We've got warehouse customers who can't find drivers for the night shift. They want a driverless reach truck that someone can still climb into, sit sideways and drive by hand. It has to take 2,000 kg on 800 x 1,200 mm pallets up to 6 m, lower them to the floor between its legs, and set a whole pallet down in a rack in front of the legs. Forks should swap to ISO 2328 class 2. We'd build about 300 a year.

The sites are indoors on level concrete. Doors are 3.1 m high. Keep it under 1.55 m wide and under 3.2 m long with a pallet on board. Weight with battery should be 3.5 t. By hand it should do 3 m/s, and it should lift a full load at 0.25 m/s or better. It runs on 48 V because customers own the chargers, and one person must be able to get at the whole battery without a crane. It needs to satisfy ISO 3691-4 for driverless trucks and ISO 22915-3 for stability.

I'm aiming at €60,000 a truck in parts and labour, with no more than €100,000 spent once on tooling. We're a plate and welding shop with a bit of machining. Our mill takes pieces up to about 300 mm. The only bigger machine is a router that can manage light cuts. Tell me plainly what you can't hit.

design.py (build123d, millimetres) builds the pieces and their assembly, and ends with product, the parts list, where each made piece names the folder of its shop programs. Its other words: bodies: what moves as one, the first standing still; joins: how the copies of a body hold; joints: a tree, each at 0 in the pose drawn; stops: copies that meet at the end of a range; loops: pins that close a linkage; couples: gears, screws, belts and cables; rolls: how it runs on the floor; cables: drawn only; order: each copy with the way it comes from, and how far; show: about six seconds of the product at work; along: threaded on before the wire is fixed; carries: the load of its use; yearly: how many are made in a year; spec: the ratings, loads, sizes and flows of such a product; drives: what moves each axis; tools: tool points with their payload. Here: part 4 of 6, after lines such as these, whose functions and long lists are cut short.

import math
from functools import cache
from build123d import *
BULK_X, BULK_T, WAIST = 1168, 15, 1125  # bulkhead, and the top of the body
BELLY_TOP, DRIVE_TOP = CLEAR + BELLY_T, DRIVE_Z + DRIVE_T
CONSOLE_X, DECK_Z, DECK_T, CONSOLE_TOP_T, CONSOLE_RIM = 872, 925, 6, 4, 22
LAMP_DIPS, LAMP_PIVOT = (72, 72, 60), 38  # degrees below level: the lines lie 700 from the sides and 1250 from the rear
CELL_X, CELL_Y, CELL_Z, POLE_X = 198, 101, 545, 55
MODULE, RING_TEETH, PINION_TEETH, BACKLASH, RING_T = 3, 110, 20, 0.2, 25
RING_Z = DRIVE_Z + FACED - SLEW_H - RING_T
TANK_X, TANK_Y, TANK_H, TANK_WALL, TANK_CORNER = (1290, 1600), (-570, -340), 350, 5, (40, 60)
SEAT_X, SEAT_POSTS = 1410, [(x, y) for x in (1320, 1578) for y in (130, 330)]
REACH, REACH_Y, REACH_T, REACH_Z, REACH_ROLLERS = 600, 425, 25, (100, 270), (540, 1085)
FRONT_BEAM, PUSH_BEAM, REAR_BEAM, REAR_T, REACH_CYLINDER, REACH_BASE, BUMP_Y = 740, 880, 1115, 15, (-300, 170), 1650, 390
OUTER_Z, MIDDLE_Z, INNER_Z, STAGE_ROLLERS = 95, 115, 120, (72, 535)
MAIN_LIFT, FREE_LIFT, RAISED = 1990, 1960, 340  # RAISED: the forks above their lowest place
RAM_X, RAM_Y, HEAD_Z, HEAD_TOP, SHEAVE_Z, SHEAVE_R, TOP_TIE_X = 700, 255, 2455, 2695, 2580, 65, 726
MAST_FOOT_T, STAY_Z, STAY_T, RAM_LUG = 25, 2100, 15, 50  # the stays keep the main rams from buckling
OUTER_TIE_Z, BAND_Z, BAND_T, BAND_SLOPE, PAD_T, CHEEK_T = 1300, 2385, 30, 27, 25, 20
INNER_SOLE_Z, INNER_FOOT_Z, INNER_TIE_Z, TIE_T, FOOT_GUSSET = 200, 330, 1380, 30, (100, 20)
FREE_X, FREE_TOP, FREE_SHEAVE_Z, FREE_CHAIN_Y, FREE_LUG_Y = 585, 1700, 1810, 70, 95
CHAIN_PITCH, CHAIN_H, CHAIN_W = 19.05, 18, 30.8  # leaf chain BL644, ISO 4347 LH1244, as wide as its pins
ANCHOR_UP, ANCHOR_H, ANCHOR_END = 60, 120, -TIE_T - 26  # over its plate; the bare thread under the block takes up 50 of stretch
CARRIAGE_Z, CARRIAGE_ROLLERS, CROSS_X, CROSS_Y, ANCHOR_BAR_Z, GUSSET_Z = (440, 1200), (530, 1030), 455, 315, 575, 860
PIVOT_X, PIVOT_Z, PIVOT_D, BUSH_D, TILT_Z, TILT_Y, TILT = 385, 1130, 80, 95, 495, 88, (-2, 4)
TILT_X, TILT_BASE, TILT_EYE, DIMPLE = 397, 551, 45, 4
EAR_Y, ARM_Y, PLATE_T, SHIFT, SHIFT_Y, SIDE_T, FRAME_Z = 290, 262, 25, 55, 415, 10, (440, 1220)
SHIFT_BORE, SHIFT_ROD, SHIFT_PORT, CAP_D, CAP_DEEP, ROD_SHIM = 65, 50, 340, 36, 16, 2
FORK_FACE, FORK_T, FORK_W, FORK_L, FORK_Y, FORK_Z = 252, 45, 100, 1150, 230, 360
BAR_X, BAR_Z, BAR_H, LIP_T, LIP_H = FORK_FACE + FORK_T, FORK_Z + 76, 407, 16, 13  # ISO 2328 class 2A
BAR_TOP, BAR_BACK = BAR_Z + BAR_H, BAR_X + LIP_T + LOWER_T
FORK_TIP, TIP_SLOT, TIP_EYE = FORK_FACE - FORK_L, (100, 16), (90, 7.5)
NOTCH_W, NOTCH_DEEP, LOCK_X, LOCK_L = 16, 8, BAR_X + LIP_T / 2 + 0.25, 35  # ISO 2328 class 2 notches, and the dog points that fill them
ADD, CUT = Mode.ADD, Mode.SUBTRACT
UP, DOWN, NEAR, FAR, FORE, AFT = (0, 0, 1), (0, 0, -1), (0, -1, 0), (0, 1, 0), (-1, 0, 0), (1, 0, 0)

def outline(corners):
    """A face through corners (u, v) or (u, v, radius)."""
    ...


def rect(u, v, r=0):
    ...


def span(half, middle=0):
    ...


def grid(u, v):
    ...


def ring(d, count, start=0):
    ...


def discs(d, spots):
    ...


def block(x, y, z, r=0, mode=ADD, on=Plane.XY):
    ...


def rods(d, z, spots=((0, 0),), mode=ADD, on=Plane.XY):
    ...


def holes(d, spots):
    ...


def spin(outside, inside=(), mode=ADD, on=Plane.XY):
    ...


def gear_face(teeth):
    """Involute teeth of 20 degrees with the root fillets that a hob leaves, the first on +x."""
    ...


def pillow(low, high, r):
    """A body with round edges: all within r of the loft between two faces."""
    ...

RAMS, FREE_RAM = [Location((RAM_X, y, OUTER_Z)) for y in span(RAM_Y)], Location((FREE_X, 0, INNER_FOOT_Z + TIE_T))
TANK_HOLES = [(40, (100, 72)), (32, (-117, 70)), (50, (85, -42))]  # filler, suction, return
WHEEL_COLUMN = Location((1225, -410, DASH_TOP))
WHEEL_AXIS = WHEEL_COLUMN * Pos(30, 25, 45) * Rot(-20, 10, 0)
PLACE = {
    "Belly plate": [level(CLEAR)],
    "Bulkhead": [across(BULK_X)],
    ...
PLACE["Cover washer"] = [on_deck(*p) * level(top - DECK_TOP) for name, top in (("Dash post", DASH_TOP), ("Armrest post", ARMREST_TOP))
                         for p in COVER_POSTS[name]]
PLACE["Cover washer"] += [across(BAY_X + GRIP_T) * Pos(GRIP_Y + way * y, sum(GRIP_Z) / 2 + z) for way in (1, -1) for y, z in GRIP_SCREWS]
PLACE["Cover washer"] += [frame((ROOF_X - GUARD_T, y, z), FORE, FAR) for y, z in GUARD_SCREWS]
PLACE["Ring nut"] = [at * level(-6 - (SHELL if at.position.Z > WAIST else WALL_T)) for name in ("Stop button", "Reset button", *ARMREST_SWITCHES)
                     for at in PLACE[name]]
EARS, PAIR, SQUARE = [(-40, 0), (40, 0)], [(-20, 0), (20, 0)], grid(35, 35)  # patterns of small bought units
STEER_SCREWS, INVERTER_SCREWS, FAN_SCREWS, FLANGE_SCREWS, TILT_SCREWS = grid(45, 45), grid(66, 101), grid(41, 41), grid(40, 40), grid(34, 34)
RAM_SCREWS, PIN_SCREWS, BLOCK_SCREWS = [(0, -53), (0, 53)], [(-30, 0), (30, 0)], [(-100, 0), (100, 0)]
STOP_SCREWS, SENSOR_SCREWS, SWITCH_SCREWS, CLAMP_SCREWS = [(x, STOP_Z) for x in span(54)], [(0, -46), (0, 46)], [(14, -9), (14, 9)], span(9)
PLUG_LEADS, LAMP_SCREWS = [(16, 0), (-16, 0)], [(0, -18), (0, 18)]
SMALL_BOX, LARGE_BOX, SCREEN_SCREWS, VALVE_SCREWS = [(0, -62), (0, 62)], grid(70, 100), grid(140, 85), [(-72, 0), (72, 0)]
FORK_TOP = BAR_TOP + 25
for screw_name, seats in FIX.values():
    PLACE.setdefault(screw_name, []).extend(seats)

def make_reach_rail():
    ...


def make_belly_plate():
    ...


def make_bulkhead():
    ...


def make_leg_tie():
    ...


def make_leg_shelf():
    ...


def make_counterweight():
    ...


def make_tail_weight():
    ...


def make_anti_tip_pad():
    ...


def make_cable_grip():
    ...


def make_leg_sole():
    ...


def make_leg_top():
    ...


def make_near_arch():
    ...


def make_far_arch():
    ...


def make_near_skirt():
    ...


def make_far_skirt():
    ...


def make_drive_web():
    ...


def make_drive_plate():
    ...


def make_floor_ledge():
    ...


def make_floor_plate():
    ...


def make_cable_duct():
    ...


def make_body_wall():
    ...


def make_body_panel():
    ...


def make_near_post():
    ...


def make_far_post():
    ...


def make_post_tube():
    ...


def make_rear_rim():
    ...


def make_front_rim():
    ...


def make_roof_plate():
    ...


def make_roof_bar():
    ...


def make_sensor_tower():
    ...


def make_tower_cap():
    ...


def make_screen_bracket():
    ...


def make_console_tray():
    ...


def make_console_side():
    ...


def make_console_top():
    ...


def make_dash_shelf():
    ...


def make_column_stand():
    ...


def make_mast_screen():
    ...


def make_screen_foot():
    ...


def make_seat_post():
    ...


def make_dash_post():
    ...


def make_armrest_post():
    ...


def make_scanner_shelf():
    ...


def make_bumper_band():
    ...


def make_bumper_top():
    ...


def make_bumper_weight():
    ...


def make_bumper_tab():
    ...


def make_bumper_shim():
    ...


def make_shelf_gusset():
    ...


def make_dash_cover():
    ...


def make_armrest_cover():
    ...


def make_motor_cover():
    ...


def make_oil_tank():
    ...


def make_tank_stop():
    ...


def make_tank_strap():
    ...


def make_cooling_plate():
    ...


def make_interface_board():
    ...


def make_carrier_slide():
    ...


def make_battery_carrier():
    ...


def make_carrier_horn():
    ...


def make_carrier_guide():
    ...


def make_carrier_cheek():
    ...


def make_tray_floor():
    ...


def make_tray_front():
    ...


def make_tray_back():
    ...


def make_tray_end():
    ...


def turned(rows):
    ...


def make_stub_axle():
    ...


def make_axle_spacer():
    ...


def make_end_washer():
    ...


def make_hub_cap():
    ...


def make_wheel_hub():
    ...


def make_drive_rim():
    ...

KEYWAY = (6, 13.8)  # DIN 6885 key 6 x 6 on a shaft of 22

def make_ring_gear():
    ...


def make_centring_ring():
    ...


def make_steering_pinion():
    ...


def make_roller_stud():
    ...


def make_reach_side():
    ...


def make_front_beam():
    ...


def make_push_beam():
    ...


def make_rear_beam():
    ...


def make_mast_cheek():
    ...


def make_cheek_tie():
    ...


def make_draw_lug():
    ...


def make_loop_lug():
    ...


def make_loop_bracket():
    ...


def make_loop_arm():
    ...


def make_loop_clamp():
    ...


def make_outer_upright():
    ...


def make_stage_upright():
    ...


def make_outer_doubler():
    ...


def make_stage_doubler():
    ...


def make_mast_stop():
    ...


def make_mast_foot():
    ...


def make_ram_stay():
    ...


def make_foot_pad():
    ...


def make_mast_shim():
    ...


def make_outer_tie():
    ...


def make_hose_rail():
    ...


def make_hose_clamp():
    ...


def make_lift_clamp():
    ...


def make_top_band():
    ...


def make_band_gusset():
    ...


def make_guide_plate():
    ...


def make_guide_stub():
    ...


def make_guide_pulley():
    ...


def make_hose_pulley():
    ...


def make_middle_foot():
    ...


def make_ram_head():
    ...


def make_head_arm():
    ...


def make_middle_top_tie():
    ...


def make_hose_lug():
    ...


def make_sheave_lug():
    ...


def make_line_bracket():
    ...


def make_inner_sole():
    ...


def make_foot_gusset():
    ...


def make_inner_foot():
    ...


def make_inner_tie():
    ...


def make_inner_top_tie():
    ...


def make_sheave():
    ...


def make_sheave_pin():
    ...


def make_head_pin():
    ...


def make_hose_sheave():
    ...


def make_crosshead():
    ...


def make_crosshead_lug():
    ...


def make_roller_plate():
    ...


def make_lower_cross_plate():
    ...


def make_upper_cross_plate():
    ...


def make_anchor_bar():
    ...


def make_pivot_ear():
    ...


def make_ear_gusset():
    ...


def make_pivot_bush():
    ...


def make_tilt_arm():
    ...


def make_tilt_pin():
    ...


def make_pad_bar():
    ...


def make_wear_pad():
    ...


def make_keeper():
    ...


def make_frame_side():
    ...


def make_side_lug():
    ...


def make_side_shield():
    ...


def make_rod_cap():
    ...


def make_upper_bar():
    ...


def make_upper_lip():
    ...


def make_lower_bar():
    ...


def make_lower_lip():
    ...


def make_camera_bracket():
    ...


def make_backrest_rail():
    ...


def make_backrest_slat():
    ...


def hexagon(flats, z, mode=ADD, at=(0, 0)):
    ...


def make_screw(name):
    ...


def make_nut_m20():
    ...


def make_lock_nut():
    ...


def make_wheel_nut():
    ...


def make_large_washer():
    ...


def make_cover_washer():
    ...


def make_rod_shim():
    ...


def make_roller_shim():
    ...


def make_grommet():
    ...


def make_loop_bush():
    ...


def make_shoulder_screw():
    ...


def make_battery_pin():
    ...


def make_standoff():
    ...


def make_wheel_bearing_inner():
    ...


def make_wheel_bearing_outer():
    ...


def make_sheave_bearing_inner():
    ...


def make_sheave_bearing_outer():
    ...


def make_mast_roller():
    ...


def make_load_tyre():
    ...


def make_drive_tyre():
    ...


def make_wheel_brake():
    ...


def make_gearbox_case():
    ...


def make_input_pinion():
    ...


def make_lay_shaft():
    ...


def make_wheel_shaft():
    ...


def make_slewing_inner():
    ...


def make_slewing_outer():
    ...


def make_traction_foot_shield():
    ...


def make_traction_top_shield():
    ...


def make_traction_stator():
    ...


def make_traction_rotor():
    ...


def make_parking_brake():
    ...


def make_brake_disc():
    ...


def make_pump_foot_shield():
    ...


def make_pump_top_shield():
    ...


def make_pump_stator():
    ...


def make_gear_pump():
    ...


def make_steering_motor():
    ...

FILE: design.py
def make_steering_shaft():
    foot = RING_Z - 2 - DRIVE_TOP
    with BuildPart() as part:
        spin([(21, foot + 0.3), (22, foot + 0.8), (22, foot + 29), (30, foot + 29), (30, 10.2), (49.8, 10.2), (49.8, 29.8)],
             [(10, foot + 0.3), (10, foot + 24), (0, foot + 24)])
        block((8, 13.5), span(KEYWAY[0] / 2), (foot + 3, foot + 26), on=Plane.XY.rotated((0, 0, 90 + 180 / PINION_TEETH)))
    return part.part


def ears(spots, r=9, t=4, d=5.5):
    """The foot of a bought unit, with its screw holes."""
    block(span(max(abs(u) for u, _ in spots) + r), span(max(abs(v) for _, v in spots) + r), (0, t), r - 1)
    holes(d, spots)


def make_steering_sensor():
    with BuildPart() as part:
        ears(SENSOR_SCREWS)
        spin([(69.6, -8), (69.6, 0), (80, 0), (80, 4), (58, 4), (58, 48), (54, 50)])
        spin([(12.1, -8), (12.1, 6), (24, 6), (24, 20)], mode=CUT)
    return part.part


def make_sensor_pinion():
    low = RING_Z + 3 - DRIVE_TOP
    with BuildPart() as part:
        extrude(Pos(0, 0, low) * gear_face(PINION_TEETH), RING_T - 6, UP)
        spin([(12, low), (12, 6.2), (23.8, 6.2), (23.8, 19.8)])
    return part.part


def make_cooling_fan():
    with BuildPart() as part:
        block(span(46), span(46), (0, 25), 5)
        holes(86, [(0, 0)])
        rods(36, (0, 23))
        for angle in (0, 60, 120):
            block(span(44), span(5), (0, 4), on=Plane.XY.rotated((0, 0, angle)))
        holes(5.5, FAN_SCREWS)
    return part.part


# ---------------------------------------------------------------- hydraulics

def barrel(outside, bore, rod, base, room, length):
    """A cylinder's tube along z, with base and gland."""
    spin([(outside, 0), (outside, length - 25), (outside + 3, length - 25), (outside + 3, length - 2), (outside - 1, length)])
    spin([(bore + 0.1, base), (bore + 0.1, base + room), (rod + 0.1, base + room), (rod + 0.1, length)], mode=CUT)


def piston(bore, rod, z, high, top):
    spin([(bore, z), (bore, z + high), (rod, z + high), (rod, top)])


def ram_foot(width):
    block(span(width / 2), span(66), (0, 15), 12)
    holes(11, RAM_SCREWS)


@cache
def make_main_barrel():
    with BuildPart() as part:
        ram_foot(62)
        block((20, RAM_LUG + 15), span(16), (STAY_Z + STAY_T - OUTER_Z, STAY_Z + STAY_T - OUTER_Z + 18), 8)
        rods(10, (0, 2140), [(RAM_LUG, 0)], CUT)
        barrel(63, 56, 50, 20, 40 + MAIN_LIFT, 2140)
    return part.part


@cache
def make_main_rod():
    top = HEAD_Z - OUTER_Z
    with BuildPart() as part:
        piston(56, 50, 20, 40, top)
        rods(12, (top - 26, top), mode=CUT)
    return part.part


def make_free_barrel():
    with BuildPart() as part:
        ram_foot(60)
        barrel(86, 76, 70, 20, 50 + FREE_LIFT / 2, 1145)
    return part.part


def make_free_rod():
    top = FREE_TOP - FREE_RAM.position.Z
    with BuildPart() as part:
        piston(76, 70, 20 + RAISED / 2, 50, top)
        rods(12, (top - 26, top), mode=CUT)
    return part.part


def make_reach_barrel():
    with BuildPart() as part:
        block(span(54), span(54), (REACH_BASE - BULK_X, REACH_BASE - BULK_X + 20), 12)
        rods(13.5, (0, REACH_BASE), FLANGE_SCREWS, CUT)
        barrel(65, 50, 30, 25, 35 + REACH, 700)
    return part.part


def make_reach_rod():
    shoulder = REACH_BASE - PUSH_BEAM - REACH_T
    with BuildPart() as part:
        piston(50, 30, 25, 35, shoulder)
        rods(20, (shoulder, shoulder + 48))
    return part.part


TILT_BACK, TILT_OUT = (abs(PIVOT_Z - TILT_Z) * math.tan(math.radians(abs(a))) for a in TILT)


@cache
def make_tilt_barrel():
    with BuildPart() as part:
        block(span(45), span(45), (TILT_BASE - CROSS_X, TILT_BASE - CROSS_X + 12), 10)  # both ports are in this flange
        holes(11, TILT_SCREWS)
        barrel(60, 50, 25, 12, 18 + TILT_BACK + TILT_OUT + 0.2, 108)
    return part.part


@cache
def make_tilt_rod():
    eye = TILT_BASE - TILT_X
    with BuildPart() as part:
        piston(50, 25, 12.1 + TILT_BACK, 18, eye)
        rods(TILT_EYE, span(15), [(0, eye)], on=Plane.YZ)
        rods(25.05, span(15), [(0, eye)], CUT, Plane.YZ)
        rods(8, (0, 25), [(0, eye)], CUT, Plane.XZ)
    return part.part


ROD_END = SHIFT_Y - ROD_SHIM


def make_shift_barrel():
    end, room, rod, bore = ROD_END - SHIFT - 2, 20 + SHIFT, SHIFT_ROD + 0.1, SHIFT_BORE + 0.1
    with BuildPart() as part:  # the sideshifter's guide tube: the rod slides in a bronze bush at each end, outside the seals
        spin([(PIVOT_D - 3, -end), (PIVOT_D, 2 - end), (PIVOT_D, end - 2), (PIVOT_D - 3, end)],
             [(rod, -end), (rod, -room), (bore, -room), (bore, room), (rod, room), (rod, end)])
        rods(12.4, (-PIVOT_D, DIMPLE - PIVOT_D / 2), [(0, z) for z in span(ARM_Y + PLATE_T / 2)], CUT, Plane.XZ)  # the set screws' points sit in these
        for d, deep in ((24, 2), (12, 12)):  # ports
            rods(d, (-PIVOT_D, deep - PIVOT_D / 2), [(0, z) for z in span(SHIFT_PORT)], CUT, Plane.XZ)
    return part.part


ROD_THREAD = SHIFT_Y - CAP_DEEP - 1, SHIFT_Y - 50


def make_shift_rod():
    with BuildPart() as part:  # the rated load bends it by 160 N/mm2 at full shift
        spin([(SHIFT_ROD, -ROD_END), (SHIFT_ROD, -20), (SHIFT_BORE, -20), (SHIFT_BORE, 20), (SHIFT_ROD, 20), (SHIFT_ROD, ROD_END)])
        for d, z in zip((CAP_D, 20), ROD_THREAD):
            rods(d, (z, SHIFT_Y), mode=CUT)
            rods(d, (-SHIFT_Y, -z), mode=CUT)
    return part.part


@cache
def make_hose_elbow():
    with BuildPart() as part:
        rods(12, (-8, 0))
        hexagon(17, (0, 10))
        rods(12, (10, 40))
        revolve(Plane((0, 0, 40)) * discs(12, [(0, 0)])[0], Axis((16, 0, 40), FAR), 90)
        rods(15, (16, 44), [(0, 56)], on=Plane.YZ)
    return part.part


VALVE_PORTS = [-42, *(24 * k - 48 for k in range(6))]  # return on top; reach in, lift, pump, the carriage's pair and reach out beneath


PRESSURE_AT = -22, 45


def make_valve_block():
    with BuildPart() as part:  # solenoids on top, ports beneath
        ears(BLOCK_SCREWS, 12, 8, 9)
        block(span(88), span(35), (0, 75), 3)
        rods(34, (-92, -35), [(y, 40) for y in (-63, -21, 21, 63)], on=Plane.XZ)
        rods(22, (35, 52), [(y, 45) for y in VALVE_PORTS[1:]], on=Plane.XZ)
        rods(20, (-37, -35), [(VALVE_PORTS[0], 64)], on=Plane.XZ)
        rods(22, (88, 118), [PRESSURE_AT], on=Plane.YZ)  # pressure sensor
    return part.part


def make_carriage_valve():
    with BuildPart() as part:
        ears(VALVE_SCREWS, 12, 8, 9)
        block(span(58), span(28), (0, 55), 3)
        rods(34, (55, 92), [(y, 0) for y in span(28)])
    return part.part


def make_brake_actuator():
    with BuildPart() as part:
        ears(VALVE_SCREWS, 12, 8, 9)
        block(span(55), span(24), (0, 55), 6)
        rods(44, (-75, -24), [(20, 30)], on=Plane.XZ)
    return part.part


def barb(d):
    """The neck that snaps into a hole of the tank."""
    return [(d - 1, -TANK_WALL - 8), (d + 1, -TANK_WALL - 0.3), (d - 0.2, -TANK_WALL - 0.3), (d - 0.2, 0)]


def make_breather():
    return turned(([(36, -60), (36, -16), *barb(TANK_HOLES[0][0]), (50, 0), (54, 4), (54, 34), (46, 40)], [(32, -60), (32, 25), (0, 25)]))


def make_tank_elbow():
    with BuildPart() as part:  # its dip tube ends in a strainer
        spin([(29, 25 - TANK_H), (29, -16), *barb(TANK_HOLES[1][0]), (46, 0), (46, 4), (38, 4), (38, 41)])
        rods(34, (-36, 0), [(0, 22)], on=Plane.YZ)
        rods(26, (25 - TANK_H, 36), mode=CUT)
        rods(25.5, (-36, 0), [(0, 22)], CUT, Plane.YZ)
    return part.part


def make_return_filter():
    with BuildPart() as part:  # its bowl ends under the lowest oil level
        spin([(47, -270), (47, -16), *barb(TANK_HOLES[2][0]), (66, 0), (66, 4), (60, 4), (60, 38), (52, 42)])
        rods(28, (-44, 0), [(0, 22)], on=Plane.YZ)
        rods(42, (-270, 34), mode=CUT)
        rods(17, (-44, 0), [(0, 22)], CUT, Plane.YZ)
    return part.part


@cache
def make_bump_stop():
    return turned(([(12, -14), (12, 0), (50, 0), (50, 8), (42, BULK_X - REAR_BEAM - REAR_T)], []))


def anchor():
    rods(20, (ANCHOR_END, ANCHOR_UP))
    block(span(14), span(16), (ANCHOR_UP, ANCHOR_H), 3)


@cache
def make_chain_anchor():
    with BuildPart() as part:
        anchor()
    return part.part


STANDING_LINKS = int((SHEAVE_Z - OUTER_TIE_Z - TIE_T - ANCHOR_H) / CHAIN_PITCH / 2)
STANDING_TOP = OUTER_TIE_Z + TIE_T + ANCHOR_H + 2 * STANDING_LINKS * CHAIN_PITCH


@cache
def make_standing_chain():
    with BuildPart() as part:
        anchor()
        block(span(CHAIN_H / 2 - 3), span(CHAIN_W / 2 - 4), (ANCHOR_H, ANCHOR_H + 2 * STANDING_LINKS * CHAIN_PITCH))
        link = Solid.extrude(Plane.XZ.offset(CHAIN_W / 2) * outline([(x, z) for x, z in ring(CHAIN_H, 8, 22.5)[:4]] + [(x, z - CHAIN_PITCH + 6) for x,
                z in ring(CHAIN_H, 8, 22.5)[4:]]), (0, CHAIN_W, 0))
        add([Pos(0, 0, ANCHOR_H + (2 * k + 1.5) * CHAIN_PITCH) * link for k in range(STANDING_LINKS)])
    return part.part


TIP_AT = FORK_TIP + TIP_EYE[0], FORK_Z + FORK_T - TIP_EYE[1]
FORK_GROOVE = [TIP_AT, (FORK_TIP + 600, FORK_Z + FORK_T / 2), (FORK_FACE + FORK_T / 2, FORK_Z + FORK_T / 2), (FORK_FACE + FORK_T / 2, FORK_TOP)]


@cache
def make_fork():
    heel, hook, low = FORK_FACE + FORK_T, BAR_X + LIP_T + 0.5, BAR_Z - 0.5
    with BuildPart() as part:
        extrude(outline([(FORK_TIP, FORK_Z + FORK_T, 3), (FORK_TIP, FORK_Z + FORK_T - 10, 3), (FORK_TIP + 600, FORK_Z),
                         (heel, FORK_Z, 30), (heel, low - 22), (hook + 16, low - 22, 6),
                         (hook + 16, low + LIP_H), (hook, low + LIP_H), (hook, low), (heel, low), (heel, BAR_TOP), (hook, BAR_TOP),
                         (hook, BAR_TOP - LIP_H + 0.5), (hook + 20, BAR_TOP - LIP_H + 0.5), (hook + 20, FORK_TOP, 10),
                         (FORK_FACE, FORK_TOP, 10), (FORK_FACE, FORK_Z + FORK_T, 20)]), FORK_W)
        rods(20, (-FORK_TOP, -BAR_TOP), [(LOCK_X, FORK_W / 2)], CUT, Plane.XZ)
        block((FORK_TIP, FORK_TIP + TIP_SLOT[0]), (FORK_Z, FORK_Z + FORK_T), span(TIP_SLOT[1] / 2, FORK_W / 2), mode=CUT)
        rods(7, (0, FORK_W / 2), [TIP_AT], CUT)
        flank = lambda w: [(x + w * (k > 1), z - w * (k < 3), (18 + w) * (k == 2)) for k, (x, z) in enumerate(FORK_GROOVE)]
        extrude(outline(flank(2.5) + flank(-2.5)[::-1]), 9, mode=CUT)
    return part.part


@cache
def make_fork_lock():
    with BuildPart() as part:
        spin([(13, 0), (15, 1), (15, 10), (17, 10), (20, 11.5), (20, LOCK_L - 1), (18, LOCK_L)])
        hexagon(10, (LOCK_L - 12, LOCK_L), CUT)
    return part.part


def make_fork_sensor():
    with BuildPart() as part:
        block((FORK_TIP + TIP_SLOT[0] - 35, FORK_TIP + TIP_SLOT[0]), span(5.5, TIP_AT[1]), span(TIP_SLOT[1] / 2, FORK_W / 2), 1)
    return part.part


# ---------------------------------------------------------------- electrics

TERMINALS = (-56, -28, 0, 28, 56)


@cache
def make_cell():
    with BuildPart() as part:
        block(span(CELL_X / 2), span(CELL_Y / 2), (0, CELL_Z), 4)
        rods(30, (CELL_Z, CELL_Z + 25), [(x, 0) for x in span(POLE_X)])
        spin([(30, CELL_Z), (30, CELL_Z + 14), (44, CELL_Z + 14), (44, CELL_Z + 26)])
    return part.part


@cache
def make_inverter():
    with BuildPart() as part:  # five power terminals and a signal plug
        ears(INVERTER_SCREWS, 9, 8, 6.6)
        block(span(72), (-90, 50), (8, 70), 10)
        block(span(72), (50, 90), (8, 40), 4)
        rods(18, (40, 62), [(y, 72) for y in TERMINALS])
        block(span(25), (-75, -50), (70, 84), 4)
    return part.part


def small_box(width, high):
    with BuildPart() as part:
        ears(SMALL_BOX)
        block(span(width / 2), span(52), (0, high), 5)
        block(span(18), span(12), (high, high + 12), 3)  # plug
    return part.part


def large_box(high, fins):
    with BuildPart() as part:
        ears(LARGE_BOX)
        block(span(78), span(90), (0, high), 6)
        block((78, 92), span(60), (12, 34), 3)  # plugs
        add([Solid.make_box(150, 3, 14, Plane((-75, 16 * k - 81.5, high))) for k in range(fins)] or Solid.make_box(60, 40, 1,
                Plane((-30, -20, high))))
    return part.part


def make_steering_controller():
    return small_box(95, 50)


def make_converter():
    return small_box(130, 55)


def make_safety_controller():
    return small_box(110, 90)


def make_carriage_box():
    return small_box(70, 35)


def make_safety_module():
    with BuildPart() as part:
        ears(SMALL_BOX)
        block(span(32), span(52), (0, 40), 5)
        block(span(14), span(46), (40, 50), 3)  # plugs
    return part.part


def make_tilt_sensor():
    with BuildPart() as part:
        ears(EARS)
        block(span(30), span(22), (0, 26), 6)
    return part.part


@cache
def make_battery_switch():
    with BuildPart() as part:
        block((0, 46), span(16), (0, 12), 3)
        holes(5.5, SWITCH_SCREWS)
    return part.part


def make_navigation_computer():
    return large_box(65, 11)


def make_truck_controller():
    return large_box(45, 0)


def make_main_fuse():
    with BuildPart() as part:
        ears(EARS, 12)
        block(span(32), span(16), (0, 22), 3)
        rods(14, (22, 42), [(y, 0) for y in span(22)])
        block(span(22), span(9), (26, 32))
    return part.part


FUSE_TERMINALS = [(-22, 12), (-22, -12), (0, 12), (22, 12), (22, -12)]  # steering in and out, minus, key rail in and out


def make_fuse_box():
    with BuildPart() as part:
        ears(EARS, 12)
        block(span(32), span(24), (0, 28), 3)
        rods(10, (28, 36), FUSE_TERMINALS)
    return part.part


@cache
def make_contactor():
    with BuildPart() as part:
        ears(EARS, 12)
        block(span(30), (-40, 35), (0, 58), 8)
        rods(14, (58, 76), [(y, 15) for y in span(18)])
    return part.part


def make_battery_plug():
    with BuildPart() as part:
        ears(EARS, 12)
        block(span(32), span(50), (0, 42), 5)
        block(span(25), span(6), (42, 62), 3)
        rods(21, (-DECK_T - 4, 0), PLUG_LEADS)  # sleeves for the truck's leads
    return part.part


def make_horn():
    with BuildPart() as part:
        ears(EARS, 12)
        spin([(40, 4), (40, 22), (68, 26), (68, 42), (56, 48), (20, 44)])
    return part.part


@cache
def make_wire_encoder():
    with BuildPart() as part:
        ears(EARS)
        block(span(31), span(28), (0, 62), 8)
        rods(40, (62, 88))
    return part.part


TAPPED = 14


def tapped(spots, d=5, depth=TAPPED):
    rods(d, (0, depth), spots, CUT)


@cache
def make_safety_scanner():
    with BuildPart() as part:
        block(span(50), span(50), (0, 42), 14)
        spin([(62, 42), (84, 80), (90, 80), (90, 88), (80, 92)])
        tapped(SQUARE)
    return part.part


def make_navigation_lidar():
    with BuildPart() as part:
        ears(grid(45, 45))
        spin([(104, 4), (104, 34), (98, 36), (98, 70), (104, 72), (104, 84), (92, 90)])
    return part.part


def make_obstacle_camera():
    with BuildPart() as part:
        ears(EARS, 12)
        block(span(22), span(14), (4, 40), 4)
        aim = Plane((0, 0, 42), x_dir=AFT, z_dir=(0, -0.6, 0.8))
        block(span(50), span(36), (-8, 42), 10, on=aim)
        rods(22, (42, 46), [(x, 0) for x in span(26)], on=aim)
    return part.part


def make_pallet_camera():
    with BuildPart() as part:
        ears([(-62, 0), (62, 0)])
        block(span(52), span(22), (0, 27), 10)
        rods(20, (27, 30), [(x, 0) for x in (-30, 0, 30)])
    return part.part


def make_beacon():
    with BuildPart() as part:
        spin([(70, 0), (70, 30), (66, 42), (54, 54), (30, 61)])
        tapped(PAIR)
    return part.part


@cache
def make_line_projector():
    with BuildPart() as part:  # it swivels in its foot, and two nuts clamp it there
        spin([(30, -24), (46, -14), (50, -10), (50, 23), (42, 25), (28, 30)])
        rods(8, span(35), on=Plane.YZ)
        for x in ((-34, -29), (29, 34)):
            rods(15, x, on=Plane.YZ)
    return part.part


@cache
def make_projector_foot():
    with BuildPart() as part:
        block(span(29), span(28), (0, 10), 4)
        for x in (-29, 25):
            extrude(Plane.YZ.offset(x) * outline([(-20, 10), (20, 10), (9, LAMP_PIVOT + 11, 8), (-9, LAMP_PIVOT + 11, 8)]), 4, AFT)
        rods(8.1, span(30), [(0, LAMP_PIVOT)], CUT, Plane.YZ)
        tapped(LAMP_SCREWS, 6, 10)
    return part.part


def make_signal_tower():
    with BuildPart() as part:
        seams = [(72 - 9 * k - deep, 30 + 58 * k + z) for k in range(3) for deep, z in ((0, 0), (4, 1), (4, 3), (0, 4))]
        spin([(86, 0), (86, 12), (74, 20), *seams, (45, 205), (34, 212)])
        tapped(PAIR)
    return part.part


def make_screen():
    with BuildPart() as part:  # it faces the driver
        block(span(150), span(94), (0, 14), 8)
        block(span(150), (-94, 80), (14, 45), 8)
        block(span(132), (-80, 66), (43, 45), 3, CUT)
        tapped(SCREEN_SCREWS, depth=10)
    return part.part


def panel_button(head, high):
    """A 22 mm control; its neck is threaded M22 for the ring nut."""
    with BuildPart() as part:
        spin([(21, -45), (21, -20), (22, -20), (22, 0), (head + 12, 0), (head + 12, 3), (26, 4), (26, high - 14), (head, high - 13), (head, high - 4),
              (head - 10, high)])
    return part.part


@cache
def make_stop_button():
    return panel_button(42, 34)


@cache
def make_reset_button():
    return panel_button(30, 20)


def make_key_switch():
    return panel_button(28, 22)


def make_mode_switch():
    return panel_button(28, 22)


def make_direction_switch():
    with BuildPart() as part:
        add(panel_button(28, 20))
        block(span(24), span(5), (18, 34), 4)  # its lever
    return part.part


def make_horn_button():
    return panel_button(30, 20)


@cache
def make_ring_nut():
    return turned(([(30, 0), (30, 6)], [(22, 0), (22, 6)]))


# ---------------------------------------------------------------- cab

@cache
def make_pedal_base():
    with BuildPart() as part:
        block(span(42), span(106), (0, 4), 10)
        block(span(42), (50, 80), (4, 34), 3)
        block(span(30.3), (40, 90), (6, 40), mode=CUT)
        rods(10, span(42), [(65, 22)], on=Plane.YZ)
        block(span(20), (-84, -56), (4, 24), 4)
        holes(5.5, [(0, -95), (0, 95)])
    return part.part


@cache
def make_pedal():
    with BuildPart() as part:
        lean = Plane((0, 65, 22), x_dir=AFT, z_dir=(0, math.sin(math.radians(20)), math.cos(math.radians(20))))
        block(span(30), (-140, 0), (2, 11), 4, on=lean)
        rods(24, span(30), [(65, 22)], on=Plane.YZ)
        rods(10.2, span(30), [(65, 22)], CUT, Plane.YZ)
    return part.part


COLUMN_PLANE = Plane(WHEEL_COLUMN.inverse() * WHEEL_AXIS)


def make_steering_column():
    with BuildPart() as part:
        loft([rect(span(42), span(42), 16), COLUMN_PLANE * rect(span(34), span(34), 16)])
        spin([(36, -26), (36, -14), (24.1, -14), (24.1, 1)], mode=CUT, on=COLUMN_PLANE)
        tapped(grid(25, 25), depth=12)
    return part.part


def make_steering_wheel():
    with BuildPart() as part:
        spin([(35.8, -25.8), (35.8, -14.2), (24, -14.2), (24, 1), (76, 1), (90, 26), (70, 36)])
        revolve(Plane.XZ * rect(span(14, 102), span(13, 30), 11), Axis.Z)
        for angle in (90, 210, 330):
            block((30, 102), span(14), (22, 32), on=Plane.XY.rotated((0, 0, angle)))
        spin([(14, 30), (14, 52), (38, 60), (40, 74), (26, 84)], on=Plane((0, 102, 0)))
    return part.part


def make_display():
    with BuildPart() as part:
        loft([rect(span(60), span(26), 14), Pos(4, 0, 60) * rect(span(58), span(22), 14), Pos(20, -6, 140) * rect(span(34), span(14), 12)])
        tapped(PAIR)
    return part.part


@cache
def make_joystick():
    with BuildPart() as part:
        spin([(64, 0), (64, 12), (50, 16), (46, 24), (34, 28), (30, 36), (14, 42), (14, 58), (34, 66), (38, 84), (24, 94)])
        tapped(PAIR)
    return part.part


def make_arm_pad():
    with BuildPart() as part:
        add(pillow(rect(span(45), span(125)), Pos(0, 0, 14) * rect(span(40), span(120)), 20))
        split(bisect_by=Plane.XY)
        tapped(SMALL_BOX)
    return part.part


def make_seat_frame():
    with BuildPart() as part:
        block(span(198), (10, 470), (0, 6), 30)
        block(span(198), (10, 470), (6, 42), 30)
        block(span(193), (15, 420), (6, 42), 26, CUT)  # the cushion's pan
        block(span(150), (425, 500), (20, 130), 20)
        back = Plane((0, 470, 130), x_dir=AFT, z_dir=(0, 0.07, 1))
        add(pillow(back * rect(span(158), span(4)), back * Pos(0, 0, 322) * rect(span(120), span(4)), 40))
        for way in (-1, 1):  # side bolsters
            add(pillow(back * Pos(way * 150, -48, 15) * rect(span(8), span(26)), back * Pos(way * 122, -22, 300) * rect(span(6), span(6)), 33))
        rods(10, (40, 320), [(x, -46) for x in (-50, 0, 50)], CUT, back)  # seams
        holes(11, [(x - SEAT_X, y) for x, y in SEAT_POSTS])
    return part.part


def make_seat_cushion():
    with BuildPart() as part:
        add(pillow(Pos(0, 0, 73) * rect(span(166), (15, 330)), Pos(0, 0, 76) * rect(span(160), (22, 330)), 30))
        for way in (-1, 1):
            add(pillow(Pos(way * 160, 0, 80) * rect(span(8), (70, 320)), Pos(way * 166, 0, 100) * rect(span(3), (130, 320)), 27))
        block(span(150), (25, 110), (6, 60), 20)
        block(span(150), (350, 410), (6, 60), 20)
    return part.part


if __name__ == "__main__":
    assembly = Compound(children=[
        PLACE["Belly plate"][0] * make_belly_plate(),  # Belly plate-1
        PLACE["Bulkhead"][0] * make_bulkhead(),  # Bulkhead-1
        PLACE["Leg tie"][0] * make_leg_tie(),  # Leg tie-1
        *[at * make_drive_web() for at in PLACE["Drive web"]],  # Drive web
        PLACE["Drive plate"][0] * make_drive_plate(),  # Drive plate-1
        *[at * make_counterweight() for at in PLACE["Counterweight"]],  # Counterweight
        *[at * make_tail_weight() for at in PLACE["Tail weight"]],  # Tail weight
        *[at * make_anti_tip_pad() for at in PLACE["Anti-tip pad"]],  # Anti-tip pad
        *[at * make_cable_grip() for at in PLACE["Cable grip"]],  # Cable grip
        PLACE["Column stand"][0] * make_column_stand(),  # Column stand-1
        *[at * make_leg_sole() for at in PLACE["Leg sole"]],  # Leg sole
        *[at * make_leg_top() for at in PLACE["Leg top"]],  # Leg top
        PLACE["Leg shelf"][0] * make_leg_shelf(),  # Leg shelf-1
        PLACE["Loop lug"][0] * make_loop_lug(),  # Loop lug-1
        *[at * make_reach_rail() for at in PLACE["Reach rail"]],  # Reach rail
        PLACE["Near arch"][0] * make_near_arch(),  # Near arch-1
        PLACE["Far arch"][0] * make_far_arch(),  # Far arch-1
        PLACE["Near skirt"][0] * make_near_skirt(),  # Near skirt-1
        PLACE["Far skirt"][0] * make_far_skirt(),  # Far skirt-1
        PLACE["Body wall"][0] * make_body_wall(),  # Body wall-1
        PLACE["Body panel"][0] * make_body_panel(),  # Body panel-1
        PLACE["Near post"][0] * make_near_post(),  # Near post-1
        PLACE["Far post"][0] * make_far_post(),  # Far post-1
        *[at * make_post_tube() for at in PLACE["Post tube"]],  # Post tube
        PLACE["Rear rim"][0] * make_rear_rim(),  # Rear rim-1
        PLACE["Front rim"][0] * make_front_rim(),  # Front rim-1
        PLACE["Roof plate"][0] * make_roof_plate(),  # Roof plate-1
        *[at * make_roof_bar() for at in PLACE["Roof bar"]],  # Roof bar
        PLACE["Sensor tower"][0] * make_sensor_tower(),  # Sensor tower-1
        PLACE["Tower cap"][0] * make_tower_cap(),  # Tower cap-1
        *[at * make_grommet() for at in PLACE["Grommet"]],  # Grommet
        PLACE["Screen bracket"][0] * make_screen_bracket(),  # Screen bracket-1
        PLACE["Console tray"][0] * make_console_tray(),  # Console tray-1
        *[at * make_console_side() for at in PLACE["Console side"]],  # Console side
        PLACE["Console top"][0] * make_console_top(),  # Console top-1
        PLACE["Dash shelf"][0] * make_dash_shelf(),  # Dash shelf-1
        PLACE["Floor ledge"][0] * make_floor_ledge(),  # Floor ledge-1
        PLACE["Cable duct"][0] * make_cable_duct(),  # Cable duct-1
        *[at * make_seat_post() for at in PLACE["Seat post"]],  # Seat post
        *[at * make_dash_post() for at in PLACE["Dash post"]],  # Dash post
        *[at * make_armrest_post() for at in PLACE["Armrest post"]],  # Armrest post
        *[at * make_stub_axle() for at in PLACE["Stub axle"]],  # Stub axle
        *[at * make_wheel_brake() for at in PLACE["Wheel brake"]],  # Wheel brake
        *[at * make_wheel_hub() for at in PLACE["Wheel hub"]],  # Wheel hub
        *[at * make_load_tyre() for at in PLACE["Load tyre"]],  # Load tyre
        *[at * make_axle_spacer() for at in PLACE["Axle spacer"]],  # Axle spacer
        *[at * make_end_washer() for at in PLACE["End washer"]],  # End washer

        *[at * make_hub_cap() for at in PLACE["Hub cap"]],  # Hub cap
        *[at * make_wheel_bearing_inner() for at in PLACE["Wheel bearing inner"]],  # Wheel bearing inner
        *[at * make_wheel_bearing_outer() for at in PLACE["Wheel bearing outer"]],  # Wheel bearing outer
        PLACE["Scanner shelf"][0] * make_scanner_shelf(),  # Scanner shelf-1
        PLACE["Bumper band"][0] * make_bumper_band(),  # Bumper band-1
        PLACE["Bumper top"][0] * make_bumper_top(),  # Bumper top-1
        *[at * make_bumper_tab() for at in PLACE["Bumper tab"]],  # Bumper tab
        *[at * make_bumper_shim() for at in PLACE["Bumper shim"]],  # Bumper shim
        *[at * make_bumper_weight() for at in PLACE["Bumper weight"]],  # Bumper weight
        *[at * make_shelf_gusset() for at in PLACE["Shelf gusset"]],  # Shelf gusset
        *[at * make_safety_scanner() for at in PLACE["Safety scanner"]],  # Safety scanner
        PLACE["Gearbox case"][0] * make_gearbox_case(),  # Gearbox case-1
        PLACE["Input pinion"][0] * make_input_pinion(),  # Input pinion-1
        PLACE["Lay shaft"][0] * make_lay_shaft(),  # Lay shaft-1
        PLACE["Wheel shaft"][0] * make_wheel_shaft(),  # Wheel shaft-1
        PLACE["Drive rim"][0] * make_drive_rim(),  # Drive rim-1
        PLACE["Drive tyre"][0] * make_drive_tyre(),  # Drive tyre-1
        *[at * make_wheel_nut() for at in PLACE["Wheel nut"]],  # Wheel nut
        PLACE["Ring gear"][0] * make_ring_gear(),  # Ring gear-1
        PLACE["Slewing inner"][0] * make_slewing_inner(),  # Slewing inner-1
        PLACE["Slewing outer"][0] * make_slewing_outer(),  # Slewing outer-1
        PLACE["Centring ring"][0] * make_centring_ring(),  # Centring ring-1
        PLACE["Traction stator"][0] * make_traction_stator(),  # Traction stator-1
        PLACE["Traction foot shield"][0] * make_traction_foot_shield(),  # Traction foot shield-1
        PLACE["Traction top shield"][0] * make_traction_top_shield(),  # Traction top shield-1
        PLACE["Traction rotor"][0] * make_traction_rotor(),  # Traction rotor-1
        PLACE["Parking brake"][0] * make_parking_brake(),  # Parking brake-1
        PLACE["Brake disc"][0] * make_brake_disc(),  # Brake disc-1
        PLACE["Steering motor"][0] * make_steering_motor(),  # Steering motor-1
        PLACE["Steering shaft"][0] * make_steering_shaft(),  # Steering shaft-1
        PLACE["Steering pinion"][0] * make_steering_pinion(),  # Steering pinion-1
        *[at * make_large_washer() for at in PLACE["Large washer"]],  # Large washer
        PLACE["Steering sensor"][0] * make_steering_sensor(),  # Steering sensor-1
        PLACE["Sensor pinion"][0] * make_sensor_pinion(),  # Sensor pinion-1
        PLACE["Pump stator"][0] * make_pump_stator(),  # Pump stator-1
        PLACE["Pump foot shield"][0] * make_pump_foot_shield(),  # Pump foot shield-1
        PLACE["Pump top shield"][0] * make_pump_top_shield(),  # Pump top shield-1
        PLACE["Gear pump"][0] * make_gear_pump(),  # Gear pump-1
        PLACE["Oil tank"][0] * make_oil_tank(),  # Oil tank-1
        *[at * make_tank_stop() for at in PLACE["Tank stop"]],  # Tank stop
        PLACE["Tank strap"][0] * make_tank_strap(),  # Tank strap-1
        PLACE["Breather"][0] * make_breather(),  # Breather-1
        PLACE["Tank elbow"][0] * make_tank_elbow(),  # Tank elbow-1
        PLACE["Return filter"][0] * make_return_filter(),  # Return filter-1
        PLACE["Valve block"][0] * make_valve_block(),  # Valve block-1
        PLACE["Brake actuator"][0] * make_brake_actuator(),  # Brake actuator-1
        PLACE["Horn"][0] * make_horn(),  # Horn-1
        PLACE["Cooling plate"][0] * make_cooling_plate(),  # Cooling plate-1
        *[at * make_inverter() for at in PLACE["Inverter"]],  # Inverter
        PLACE["Steering controller"][0] * make_steering_controller(),  # Steering controller-1
        PLACE["Main fuse"][0] * make_main_fuse(),  # Main fuse-1
        PLACE["Fuse box"][0] * make_fuse_box(),  # Fuse box-1
        *[at * make_contactor() for at in PLACE["Contactor"]],  # Contactor
        PLACE["Safety module"][0] * make_safety_module(),  # Safety module-1
        PLACE["Battery plug"][0] * make_battery_plug(),  # Battery plug-1
        PLACE["Cooling fan"][0] * make_cooling_fan(),  # Cooling fan-1
        PLACE["Floor plate"][0] * make_floor_plate(),  # Floor plate-1
        *[at * make_pedal_base() for at in PLACE["Pedal base"]],  # Pedal base
        *[at * make_pedal() for at in PLACE["Pedal"]],  # Pedal
        PLACE["Motor cover"][0] * make_motor_cover(),  # Motor cover-1
        PLACE["Seat frame"][0] * make_seat_frame(),  # Seat frame-1
        PLACE["Seat cushion"][0] * make_seat_cushion(),  # Seat cushion-1
        PLACE["Converter"][0] * make_converter(),  # Converter-1
        PLACE["Safety controller"][0] * make_safety_controller(),  # Safety controller-1
        PLACE["Navigation computer"][0] * make_navigation_computer(),  # Navigation computer-1
        PLACE["Truck controller"][0] * make_truck_controller(),  # Truck controller-1
        PLACE["Interface board"][0] * make_interface_board(),  # Interface board-1
        *[at * make_standoff() for at in PLACE["Standoff"]],  # Standoff
        PLACE["Dash cover"][0] * make_dash_cover(),  # Dash cover-1
        PLACE["Armrest cover"][0] * make_armrest_cover(),  # Armrest cover-1
        PLACE["Mast screen"][0] * make_mast_screen(),  # Mast screen-1
        *[at * make_screen_foot() for at in PLACE["Screen foot"]],  # Screen foot
        PLACE["Steering column"][0] * make_steering_column(),  # Steering column-1
        PLACE["Steering wheel"][0] * make_steering_wheel(),  # Steering wheel-1
        PLACE["Display"][0] * make_display(),  # Display-1
        *[at * make_joystick() for at in PLACE["Joystick"]],  # Joystick
        PLACE["Arm pad"][0] * make_arm_pad(),  # Arm pad-1
        *[at * make_stop_button() for at in PLACE["Stop button"]],  # Stop button
        *[at * make_reset_button() for at in PLACE["Reset button"]],  # Reset button
        PLACE["Key switch"][0] * make_key_switch(),  # Key switch-1
        PLACE["Mode switch"][0] * make_mode_switch(),  # Mode switch-1
        PLACE["Direction switch"][0] * make_direction_switch(),  # Direction switch-1
        PLACE["Horn button"][0] * make_horn_button(),  # Horn button-1
        PLACE["Screen"][0] * make_screen(),  # Screen-1
        PLACE["Signal tower"][0] * make_signal_tower(),  # Signal tower-1
        *[at * make_line_projector() for at in PLACE["Line projector"]],  # Line projector
        *[at * make_projector_foot() for at in PLACE["Projector foot"]],  # Projector foot
        PLACE["Navigation lidar"][0] * make_navigation_lidar(),  # Navigation lidar-1
        PLACE["Obstacle camera"][0] * make_obstacle_camera(),  # Obstacle camera-1
        PLACE["Beacon"][0] * make_beacon(),  # Beacon-1
        *[at * make_carrier_slide() for at in PLACE["Carrier slide"]],  # Carrier slide
        PLACE["Battery carrier"][0] * make_battery_carrier(),  # Battery carrier-1
        *[at * make_carrier_horn() for at in PLACE["Carrier horn"]],  # Carrier horn
        *[at * make_carrier_guide() for at in PLACE["Carrier guide"]],  # Carrier guide
        *[at * make_battery_pin() for at in PLACE["Battery pin"]],  # Battery pin
        *[at * make_battery_switch() for at in PLACE["Battery switch"]],  # Battery switch
        *[at * make_carrier_cheek() for at in PLACE["Carrier cheek"]],  # Carrier cheek
        PLACE["Tray floor"][0] * make_tray_floor(),  # Tray floor-1
        PLACE["Tray front"][0] * make_tray_front(),  # Tray front-1
        PLACE["Tray back"][0] * make_tray_back(),  # Tray back-1
        *[at * make_tray_end() for at in PLACE["Tray end"]],  # Tray end
        *[at * make_cell() for at in PLACE["Cell"]],  # Cell
        *[at * make_bump_stop() for at in PLACE["Bump stop"]],  # Bump stop
        PLACE["Reach barrel"][0] * make_reach_barrel(),  # Reach barrel-1
        PLACE["Reach rod"][0] * make_reach_rod(),  # Reach rod-1
        *[at * make_reach_side() for at in PLACE["Reach side"]],  # Reach side
        PLACE["Front beam"][0] * make_front_beam(),  # Front beam-1
        PLACE["Push beam"][0] * make_push_beam(),  # Push beam-1
        PLACE["Rear beam"][0] * make_rear_beam(),  # Rear beam-1
        *[at * make_mast_cheek() for at in PLACE["Mast cheek"]],  # Mast cheek
        *[at * make_cheek_tie() for at in PLACE["Cheek tie"]],  # Cheek tie
        *[at * make_draw_lug() for at in PLACE["Draw lug"]],  # Draw lug
        PLACE["Loop bracket"][0] * make_loop_bracket(),  # Loop bracket-1
        *[at * make_loop_arm() for at in PLACE["Loop arm"]],  # Loop arm
        *[at * make_loop_bush() for at in PLACE["Loop bush"]],  # Loop bush
        *[at * make_shoulder_screw() for at in PLACE["Shoulder screw"]],  # Shoulder screw
        *[at * make_loop_clamp() for at in PLACE["Loop clamp"]],  # Loop clamp
        *[at * make_roller_stud() for at in PLACE["Roller stud"]],  # Roller stud
        *[at * make_roller_shim() for at in PLACE["Roller shim"]],  # Roller shim
        *[at * make_mast_roller() for at in PLACE["Mast roller"]],  # Mast roller
        *[at * make_outer_upright() for at in PLACE["Outer upright"]],  # Outer upright
        *[at * make_stage_upright() for at in PLACE["Stage upright"]],  # Stage upright
        *[at * make_outer_doubler() for at in PLACE["Outer doubler"]],  # Outer doubler
        *[at * make_stage_doubler() for at in PLACE["Stage doubler"]],  # Stage doubler
        *[at * make_mast_stop() for at in PLACE["Mast stop"]],  # Mast stop
        PLACE["Mast foot"][0] * make_mast_foot(),  # Mast foot-1
        *[at * make_ram_stay() for at in PLACE["Ram stay"]],  # Ram stay
        *[at * make_foot_pad() for at in PLACE["Foot pad"]],  # Foot pad
        *[at * make_mast_shim() for at in PLACE["Mast shim"]],  # Mast shim
        PLACE["Outer tie"][0] * make_outer_tie(),  # Outer tie-1
        PLACE["Hose rail"][0] * make_hose_rail(),  # Hose rail-1
        *[at * make_hose_clamp() for at in PLACE["Hose clamp"]],  # Hose clamp
        *[at * make_lift_clamp() for at in PLACE["Lift clamp"]],  # Lift clamp
        PLACE["Top band"][0] * make_top_band(),  # Top band-1
        *[at * make_band_gusset() for at in PLACE["Band gusset"]],  # Band gusset
        PLACE["Guide plate"][0] * make_guide_plate(),  # Guide plate-1
        *[at * make_guide_stub() for at in PLACE["Guide stub"]],  # Guide stub
        PLACE["Guide pulley"][0] * make_guide_pulley(),  # Guide pulley-1
        *[at * make_hose_pulley() for at in PLACE["Hose pulley"]],  # Hose pulley
        *[at * make_hose_lug() for at in PLACE["Hose lug"]],  # Hose lug
        PLACE["Middle foot"][0] * make_middle_foot(),  # Middle foot-1
        *[at * make_ram_head() for at in PLACE["Ram head"]],  # Ram head
        PLACE["Middle top tie"][0] * make_middle_top_tie(),  # Middle top tie-1
        *[at * make_head_arm() for at in PLACE["Head arm"]],  # Head arm
        *[at * make_sheave_lug() for at in PLACE["Sheave lug"]],  # Sheave lug
        *[at * make_sheave_pin() for at in PLACE["Sheave pin"]],  # Sheave pin
        PLACE["Inner foot"][0] * make_inner_foot(),  # Inner foot-1
        PLACE["Inner sole"][0] * make_inner_sole(),  # Inner sole-1
        *[at * make_foot_gusset() for at in PLACE["Foot gusset"]],  # Foot gusset
        *[at * make_line_bracket() for at in PLACE["Line bracket"]],  # Line bracket
        PLACE["Inner tie"][0] * make_inner_tie(),  # Inner tie-1
        PLACE["Inner top tie"][0] * make_inner_top_tie(),  # Inner top tie-1
        *[at * make_sheave() for at in PLACE["Sheave"]],  # Sheave
        *[at * make_sheave_bearing_inner() for at in PLACE["Sheave bearing inner"]],  # Sheave bearing inner
        *[at * make_sheave_bearing_outer() for at in PLACE["Sheave bearing outer"]],  # Sheave bearing outer
        *[at * make_main_barrel() for at in PLACE["Main barrel"]],  # Main barrel
        *[at * make_main_rod() for at in PLACE["Main rod"]],  # Main rod
        PLACE["Free barrel"][0] * make_free_barrel(),  # Free barrel-1
        PLACE["Free rod"][0] * make_free_rod(),  # Free rod-1
        *[at * make_standing_chain() for at in PLACE["Standing chain"]],  # Standing chain
        *[at * make_chain_anchor() for at in PLACE["Chain anchor"]],  # Chain anchor
        *[at * make_nut_m20() for at in PLACE["Nut M20"]],  # Nut M20
        *[at * make_lock_nut() for at in PLACE["Lock nut"]],  # Lock nut
        PLACE["Crosshead"][0] * make_crosshead(),  # Crosshead-1
        *[at * make_crosshead_lug() for at in PLACE["Crosshead lug"]],  # Crosshead lug
        PLACE["Head pin"][0] * make_head_pin(),  # Head pin-1
        PLACE["Hose sheave"][0] * make_hose_sheave(),  # Hose sheave-1
        *[at * make_wire_encoder() for at in PLACE["Wire encoder"]],  # Wire encoder
        *[at * make_roller_plate() for at in PLACE["Roller plate"]],  # Roller plate
        PLACE["Lower cross plate"][0] * make_lower_cross_plate(),  # Lower cross plate-1
        PLACE["Upper cross plate"][0] * make_upper_cross_plate(),  # Upper cross plate-1
        PLACE["Anchor bar"][0] * make_anchor_bar(),  # Anchor bar-1
        *[at * make_pivot_ear() for at in PLACE["Pivot ear"]],  # Pivot ear
        *[at * make_ear_gusset() for at in PLACE["Ear gusset"]],  # Ear gusset
        *[at * make_pivot_bush() for at in PLACE["Pivot bush"]],  # Pivot bush
        *[at * make_tilt_barrel() for at in PLACE["Tilt barrel"]],  # Tilt barrel
        *[at * make_tilt_rod() for at in PLACE["Tilt rod"]],  # Tilt rod
        PLACE["Tilt pin"][0] * make_tilt_pin(),  # Tilt pin-1
        PLACE["Carriage valve"][0] * make_carriage_valve(),  # Carriage valve-1
        *[at * make_tilt_arm() for at in PLACE["Tilt arm"]],  # Tilt arm
        PLACE["Pad bar"][0] * make_pad_bar(),  # Pad bar-1
        PLACE["Wear pad"][0] * make_wear_pad(),  # Wear pad-1
        *[at * make_keeper() for at in PLACE["Keeper"]],  # Keeper
        PLACE["Shift barrel"][0] * make_shift_barrel(),  # Shift barrel-1
        PLACE["Shift rod"][0] * make_shift_rod(),  # Shift rod-1
        *[at * make_hose_elbow() for at in PLACE["Hose elbow"]],  # Hose elbow
        *[at * make_rod_cap() for at in PLACE["Rod cap"]],  # Rod cap
        *[at * make_rod_shim() for at in PLACE["Rod shim"]],  # Rod shim
        *[at * make_frame_side() for at in PLACE["Frame side"]],  # Frame side
        *[at * make_side_lug() for at in PLACE["Side lug"]],  # Side lug
        *[at * make_side_shield() for at in PLACE["Side shield"]],  # Side shield
        PLACE["Upper bar"][0] * make_upper_bar(),  # Upper bar-1
        PLACE["Upper lip"][0] * make_upper_lip(),  # Upper lip-1
        PLACE["Lower bar"][0] * make_lower_bar(),  # Lower bar-1
        PLACE["Lower lip"][0] * make_lower_lip(),  # Lower lip-1
        *[at * make_backrest_rail() for at in PLACE["Backrest rail"]],  # Backrest rail
        *[at * make_backrest_slat() for at in PLACE["Backrest slat"]],  # Backrest slat
        *[at * make_fork() for at in PLACE["Fork"]],  # Fork
        *[at * make_fork_sensor() for at in PLACE["Fork sensor"]],  # Fork sensor
        *[at * make_fork_lock() for at in PLACE["Fork lock"]],  # Fork lock
        PLACE["Camera bracket"][0] * make_camera_bracket(),  # Camera bracket-1
        PLACE["Pallet camera"][0] * make_pallet_camera(),  # Pallet camera-1
        PLACE["Carriage box"][0] * make_carriage_box(),  # Carriage box-1
        PLACE["Tilt sensor"][0] * make_tilt_sensor(),  # Tilt sensor-1
        *[at * make_cover_washer() for at in PLACE["Cover washer"]],  # Cover washer
        *[at * make_ring_nut() for at in PLACE["Ring nut"]],  # Ring nut
        *[at * make_screw("Screw M12x16") for at in PLACE["Screw M12x16"]],  # Screw M12x16
        *[at * make_screw("Bolt M8x16") for at in PLACE["Bolt M8x16"]],  # Bolt M8x16
        *[at * make_screw("Bolt M16x30") for at in PLACE["Bolt M16x30"]],  # Bolt M16x30
        *[at * make_screw("Screw M10x60") for at in PLACE["Screw M10x60"]],  # Screw M10x60
        *[at * make_screw("Screw M12x45") for at in PLACE["Screw M12x45"]],  # Screw M12x45
        *[at * make_screw("Screw M10x35") for at in PLACE["Screw M10x35"]],  # Screw M10x35
        *[at * make_screw("Screw M10x30") for at in PLACE["Screw M10x30"]],  # Screw M10x30
        *[at * make_screw("Screw M6x70") for at in PLACE["Screw M6x70"]],  # Screw M6x70
        *[at * make_screw("Screw M8x25") for at in PLACE["Screw M8x25"]],  # Screw M8x25
        *[at * make_screw("Screw M10x20") for at in PLACE["Screw M10x20"]],  # Screw M10x20
        *[at * make_screw("Screw M5x12") for at in PLACE["Screw M5x12"]],  # Screw M5x12
        *[at * make_screw("Screw M5x35") for at in PLACE["Screw M5x35"]],  # Screw M5x35
        *[at * make_screw("Screw M8x20") for at in PLACE["Screw M8x20"]],  # Screw M8x20
        *[at * make_screw("Screw M6x16") for at in PLACE["Screw M6x16"]],  # Screw M6x16
        *[at * make_screw("Screw M5x10") for at in PLACE["Screw M5x10"]],  # Screw M5x10
        *[at * make_screw("Button screw M8x20") for at in PLACE["Button screw M8x20"]],  # Button screw M8x20
        *[at * make_screw("Screw M3x6") for at in PLACE["Screw M3x6"]],  # Screw M3x6
        *[at * make_screw("Button screw M6x16") for at in PLACE["Button screw M6x16"]],  # Button screw M6x16
        *[at * make_screw("Screw M6x20") for at in PLACE["Screw M6x20"]],  # Screw M6x20
        *[at * make_screw("Screw M5x20") for at in PLACE["Screw M5x20"]],  # Screw M5x20
        *[at * make_screw("Screw M5x16") for at in PLACE["Screw M5x16"]],  # Screw M5x16
        *[at * make_screw("Bolt M12x25") for at in PLACE["Bolt M12x25"]],  # Bolt M12x25
        *[at * make_screw("Flat screw M8x25") for at in PLACE["Flat screw M8x25"]],  # Flat screw M8x25
        *[at * make_screw("Screw M5x25") for at in PLACE["Screw M5x25"]],  # Screw M5x25
        *[at * make_screw("Screw M12x40") for at in PLACE["Screw M12x40"]],  # Screw M12x40
        *[at * make_screw("Bolt M8x50") for at in PLACE["Bolt M8x50"]],  # Bolt M8x50
        *[at * make_screw("Bolt M20x60") for at in PLACE["Bolt M20x60"]],  # Bolt M20x60
        *[at * make_screw("Screw M12x35") for at in PLACE["Screw M12x35"]],  # Screw M12x35
        *[at * make_screw("Bolt M20x45") for at in PLACE["Bolt M20x45"]],  # Bolt M20x45
        *[at * make_screw("Set screw M8x10") for at in PLACE["Set screw M8x10"]],  # Set screw M8x10
        *[at * make_screw("Set screw M12x25") for at in PLACE["Set screw M12x25"]],  # Set screw M12x25
        *[at * make_screw("Screw M6x35") for at in PLACE["Screw M6x35"]],  # Screw M6x35
    ])
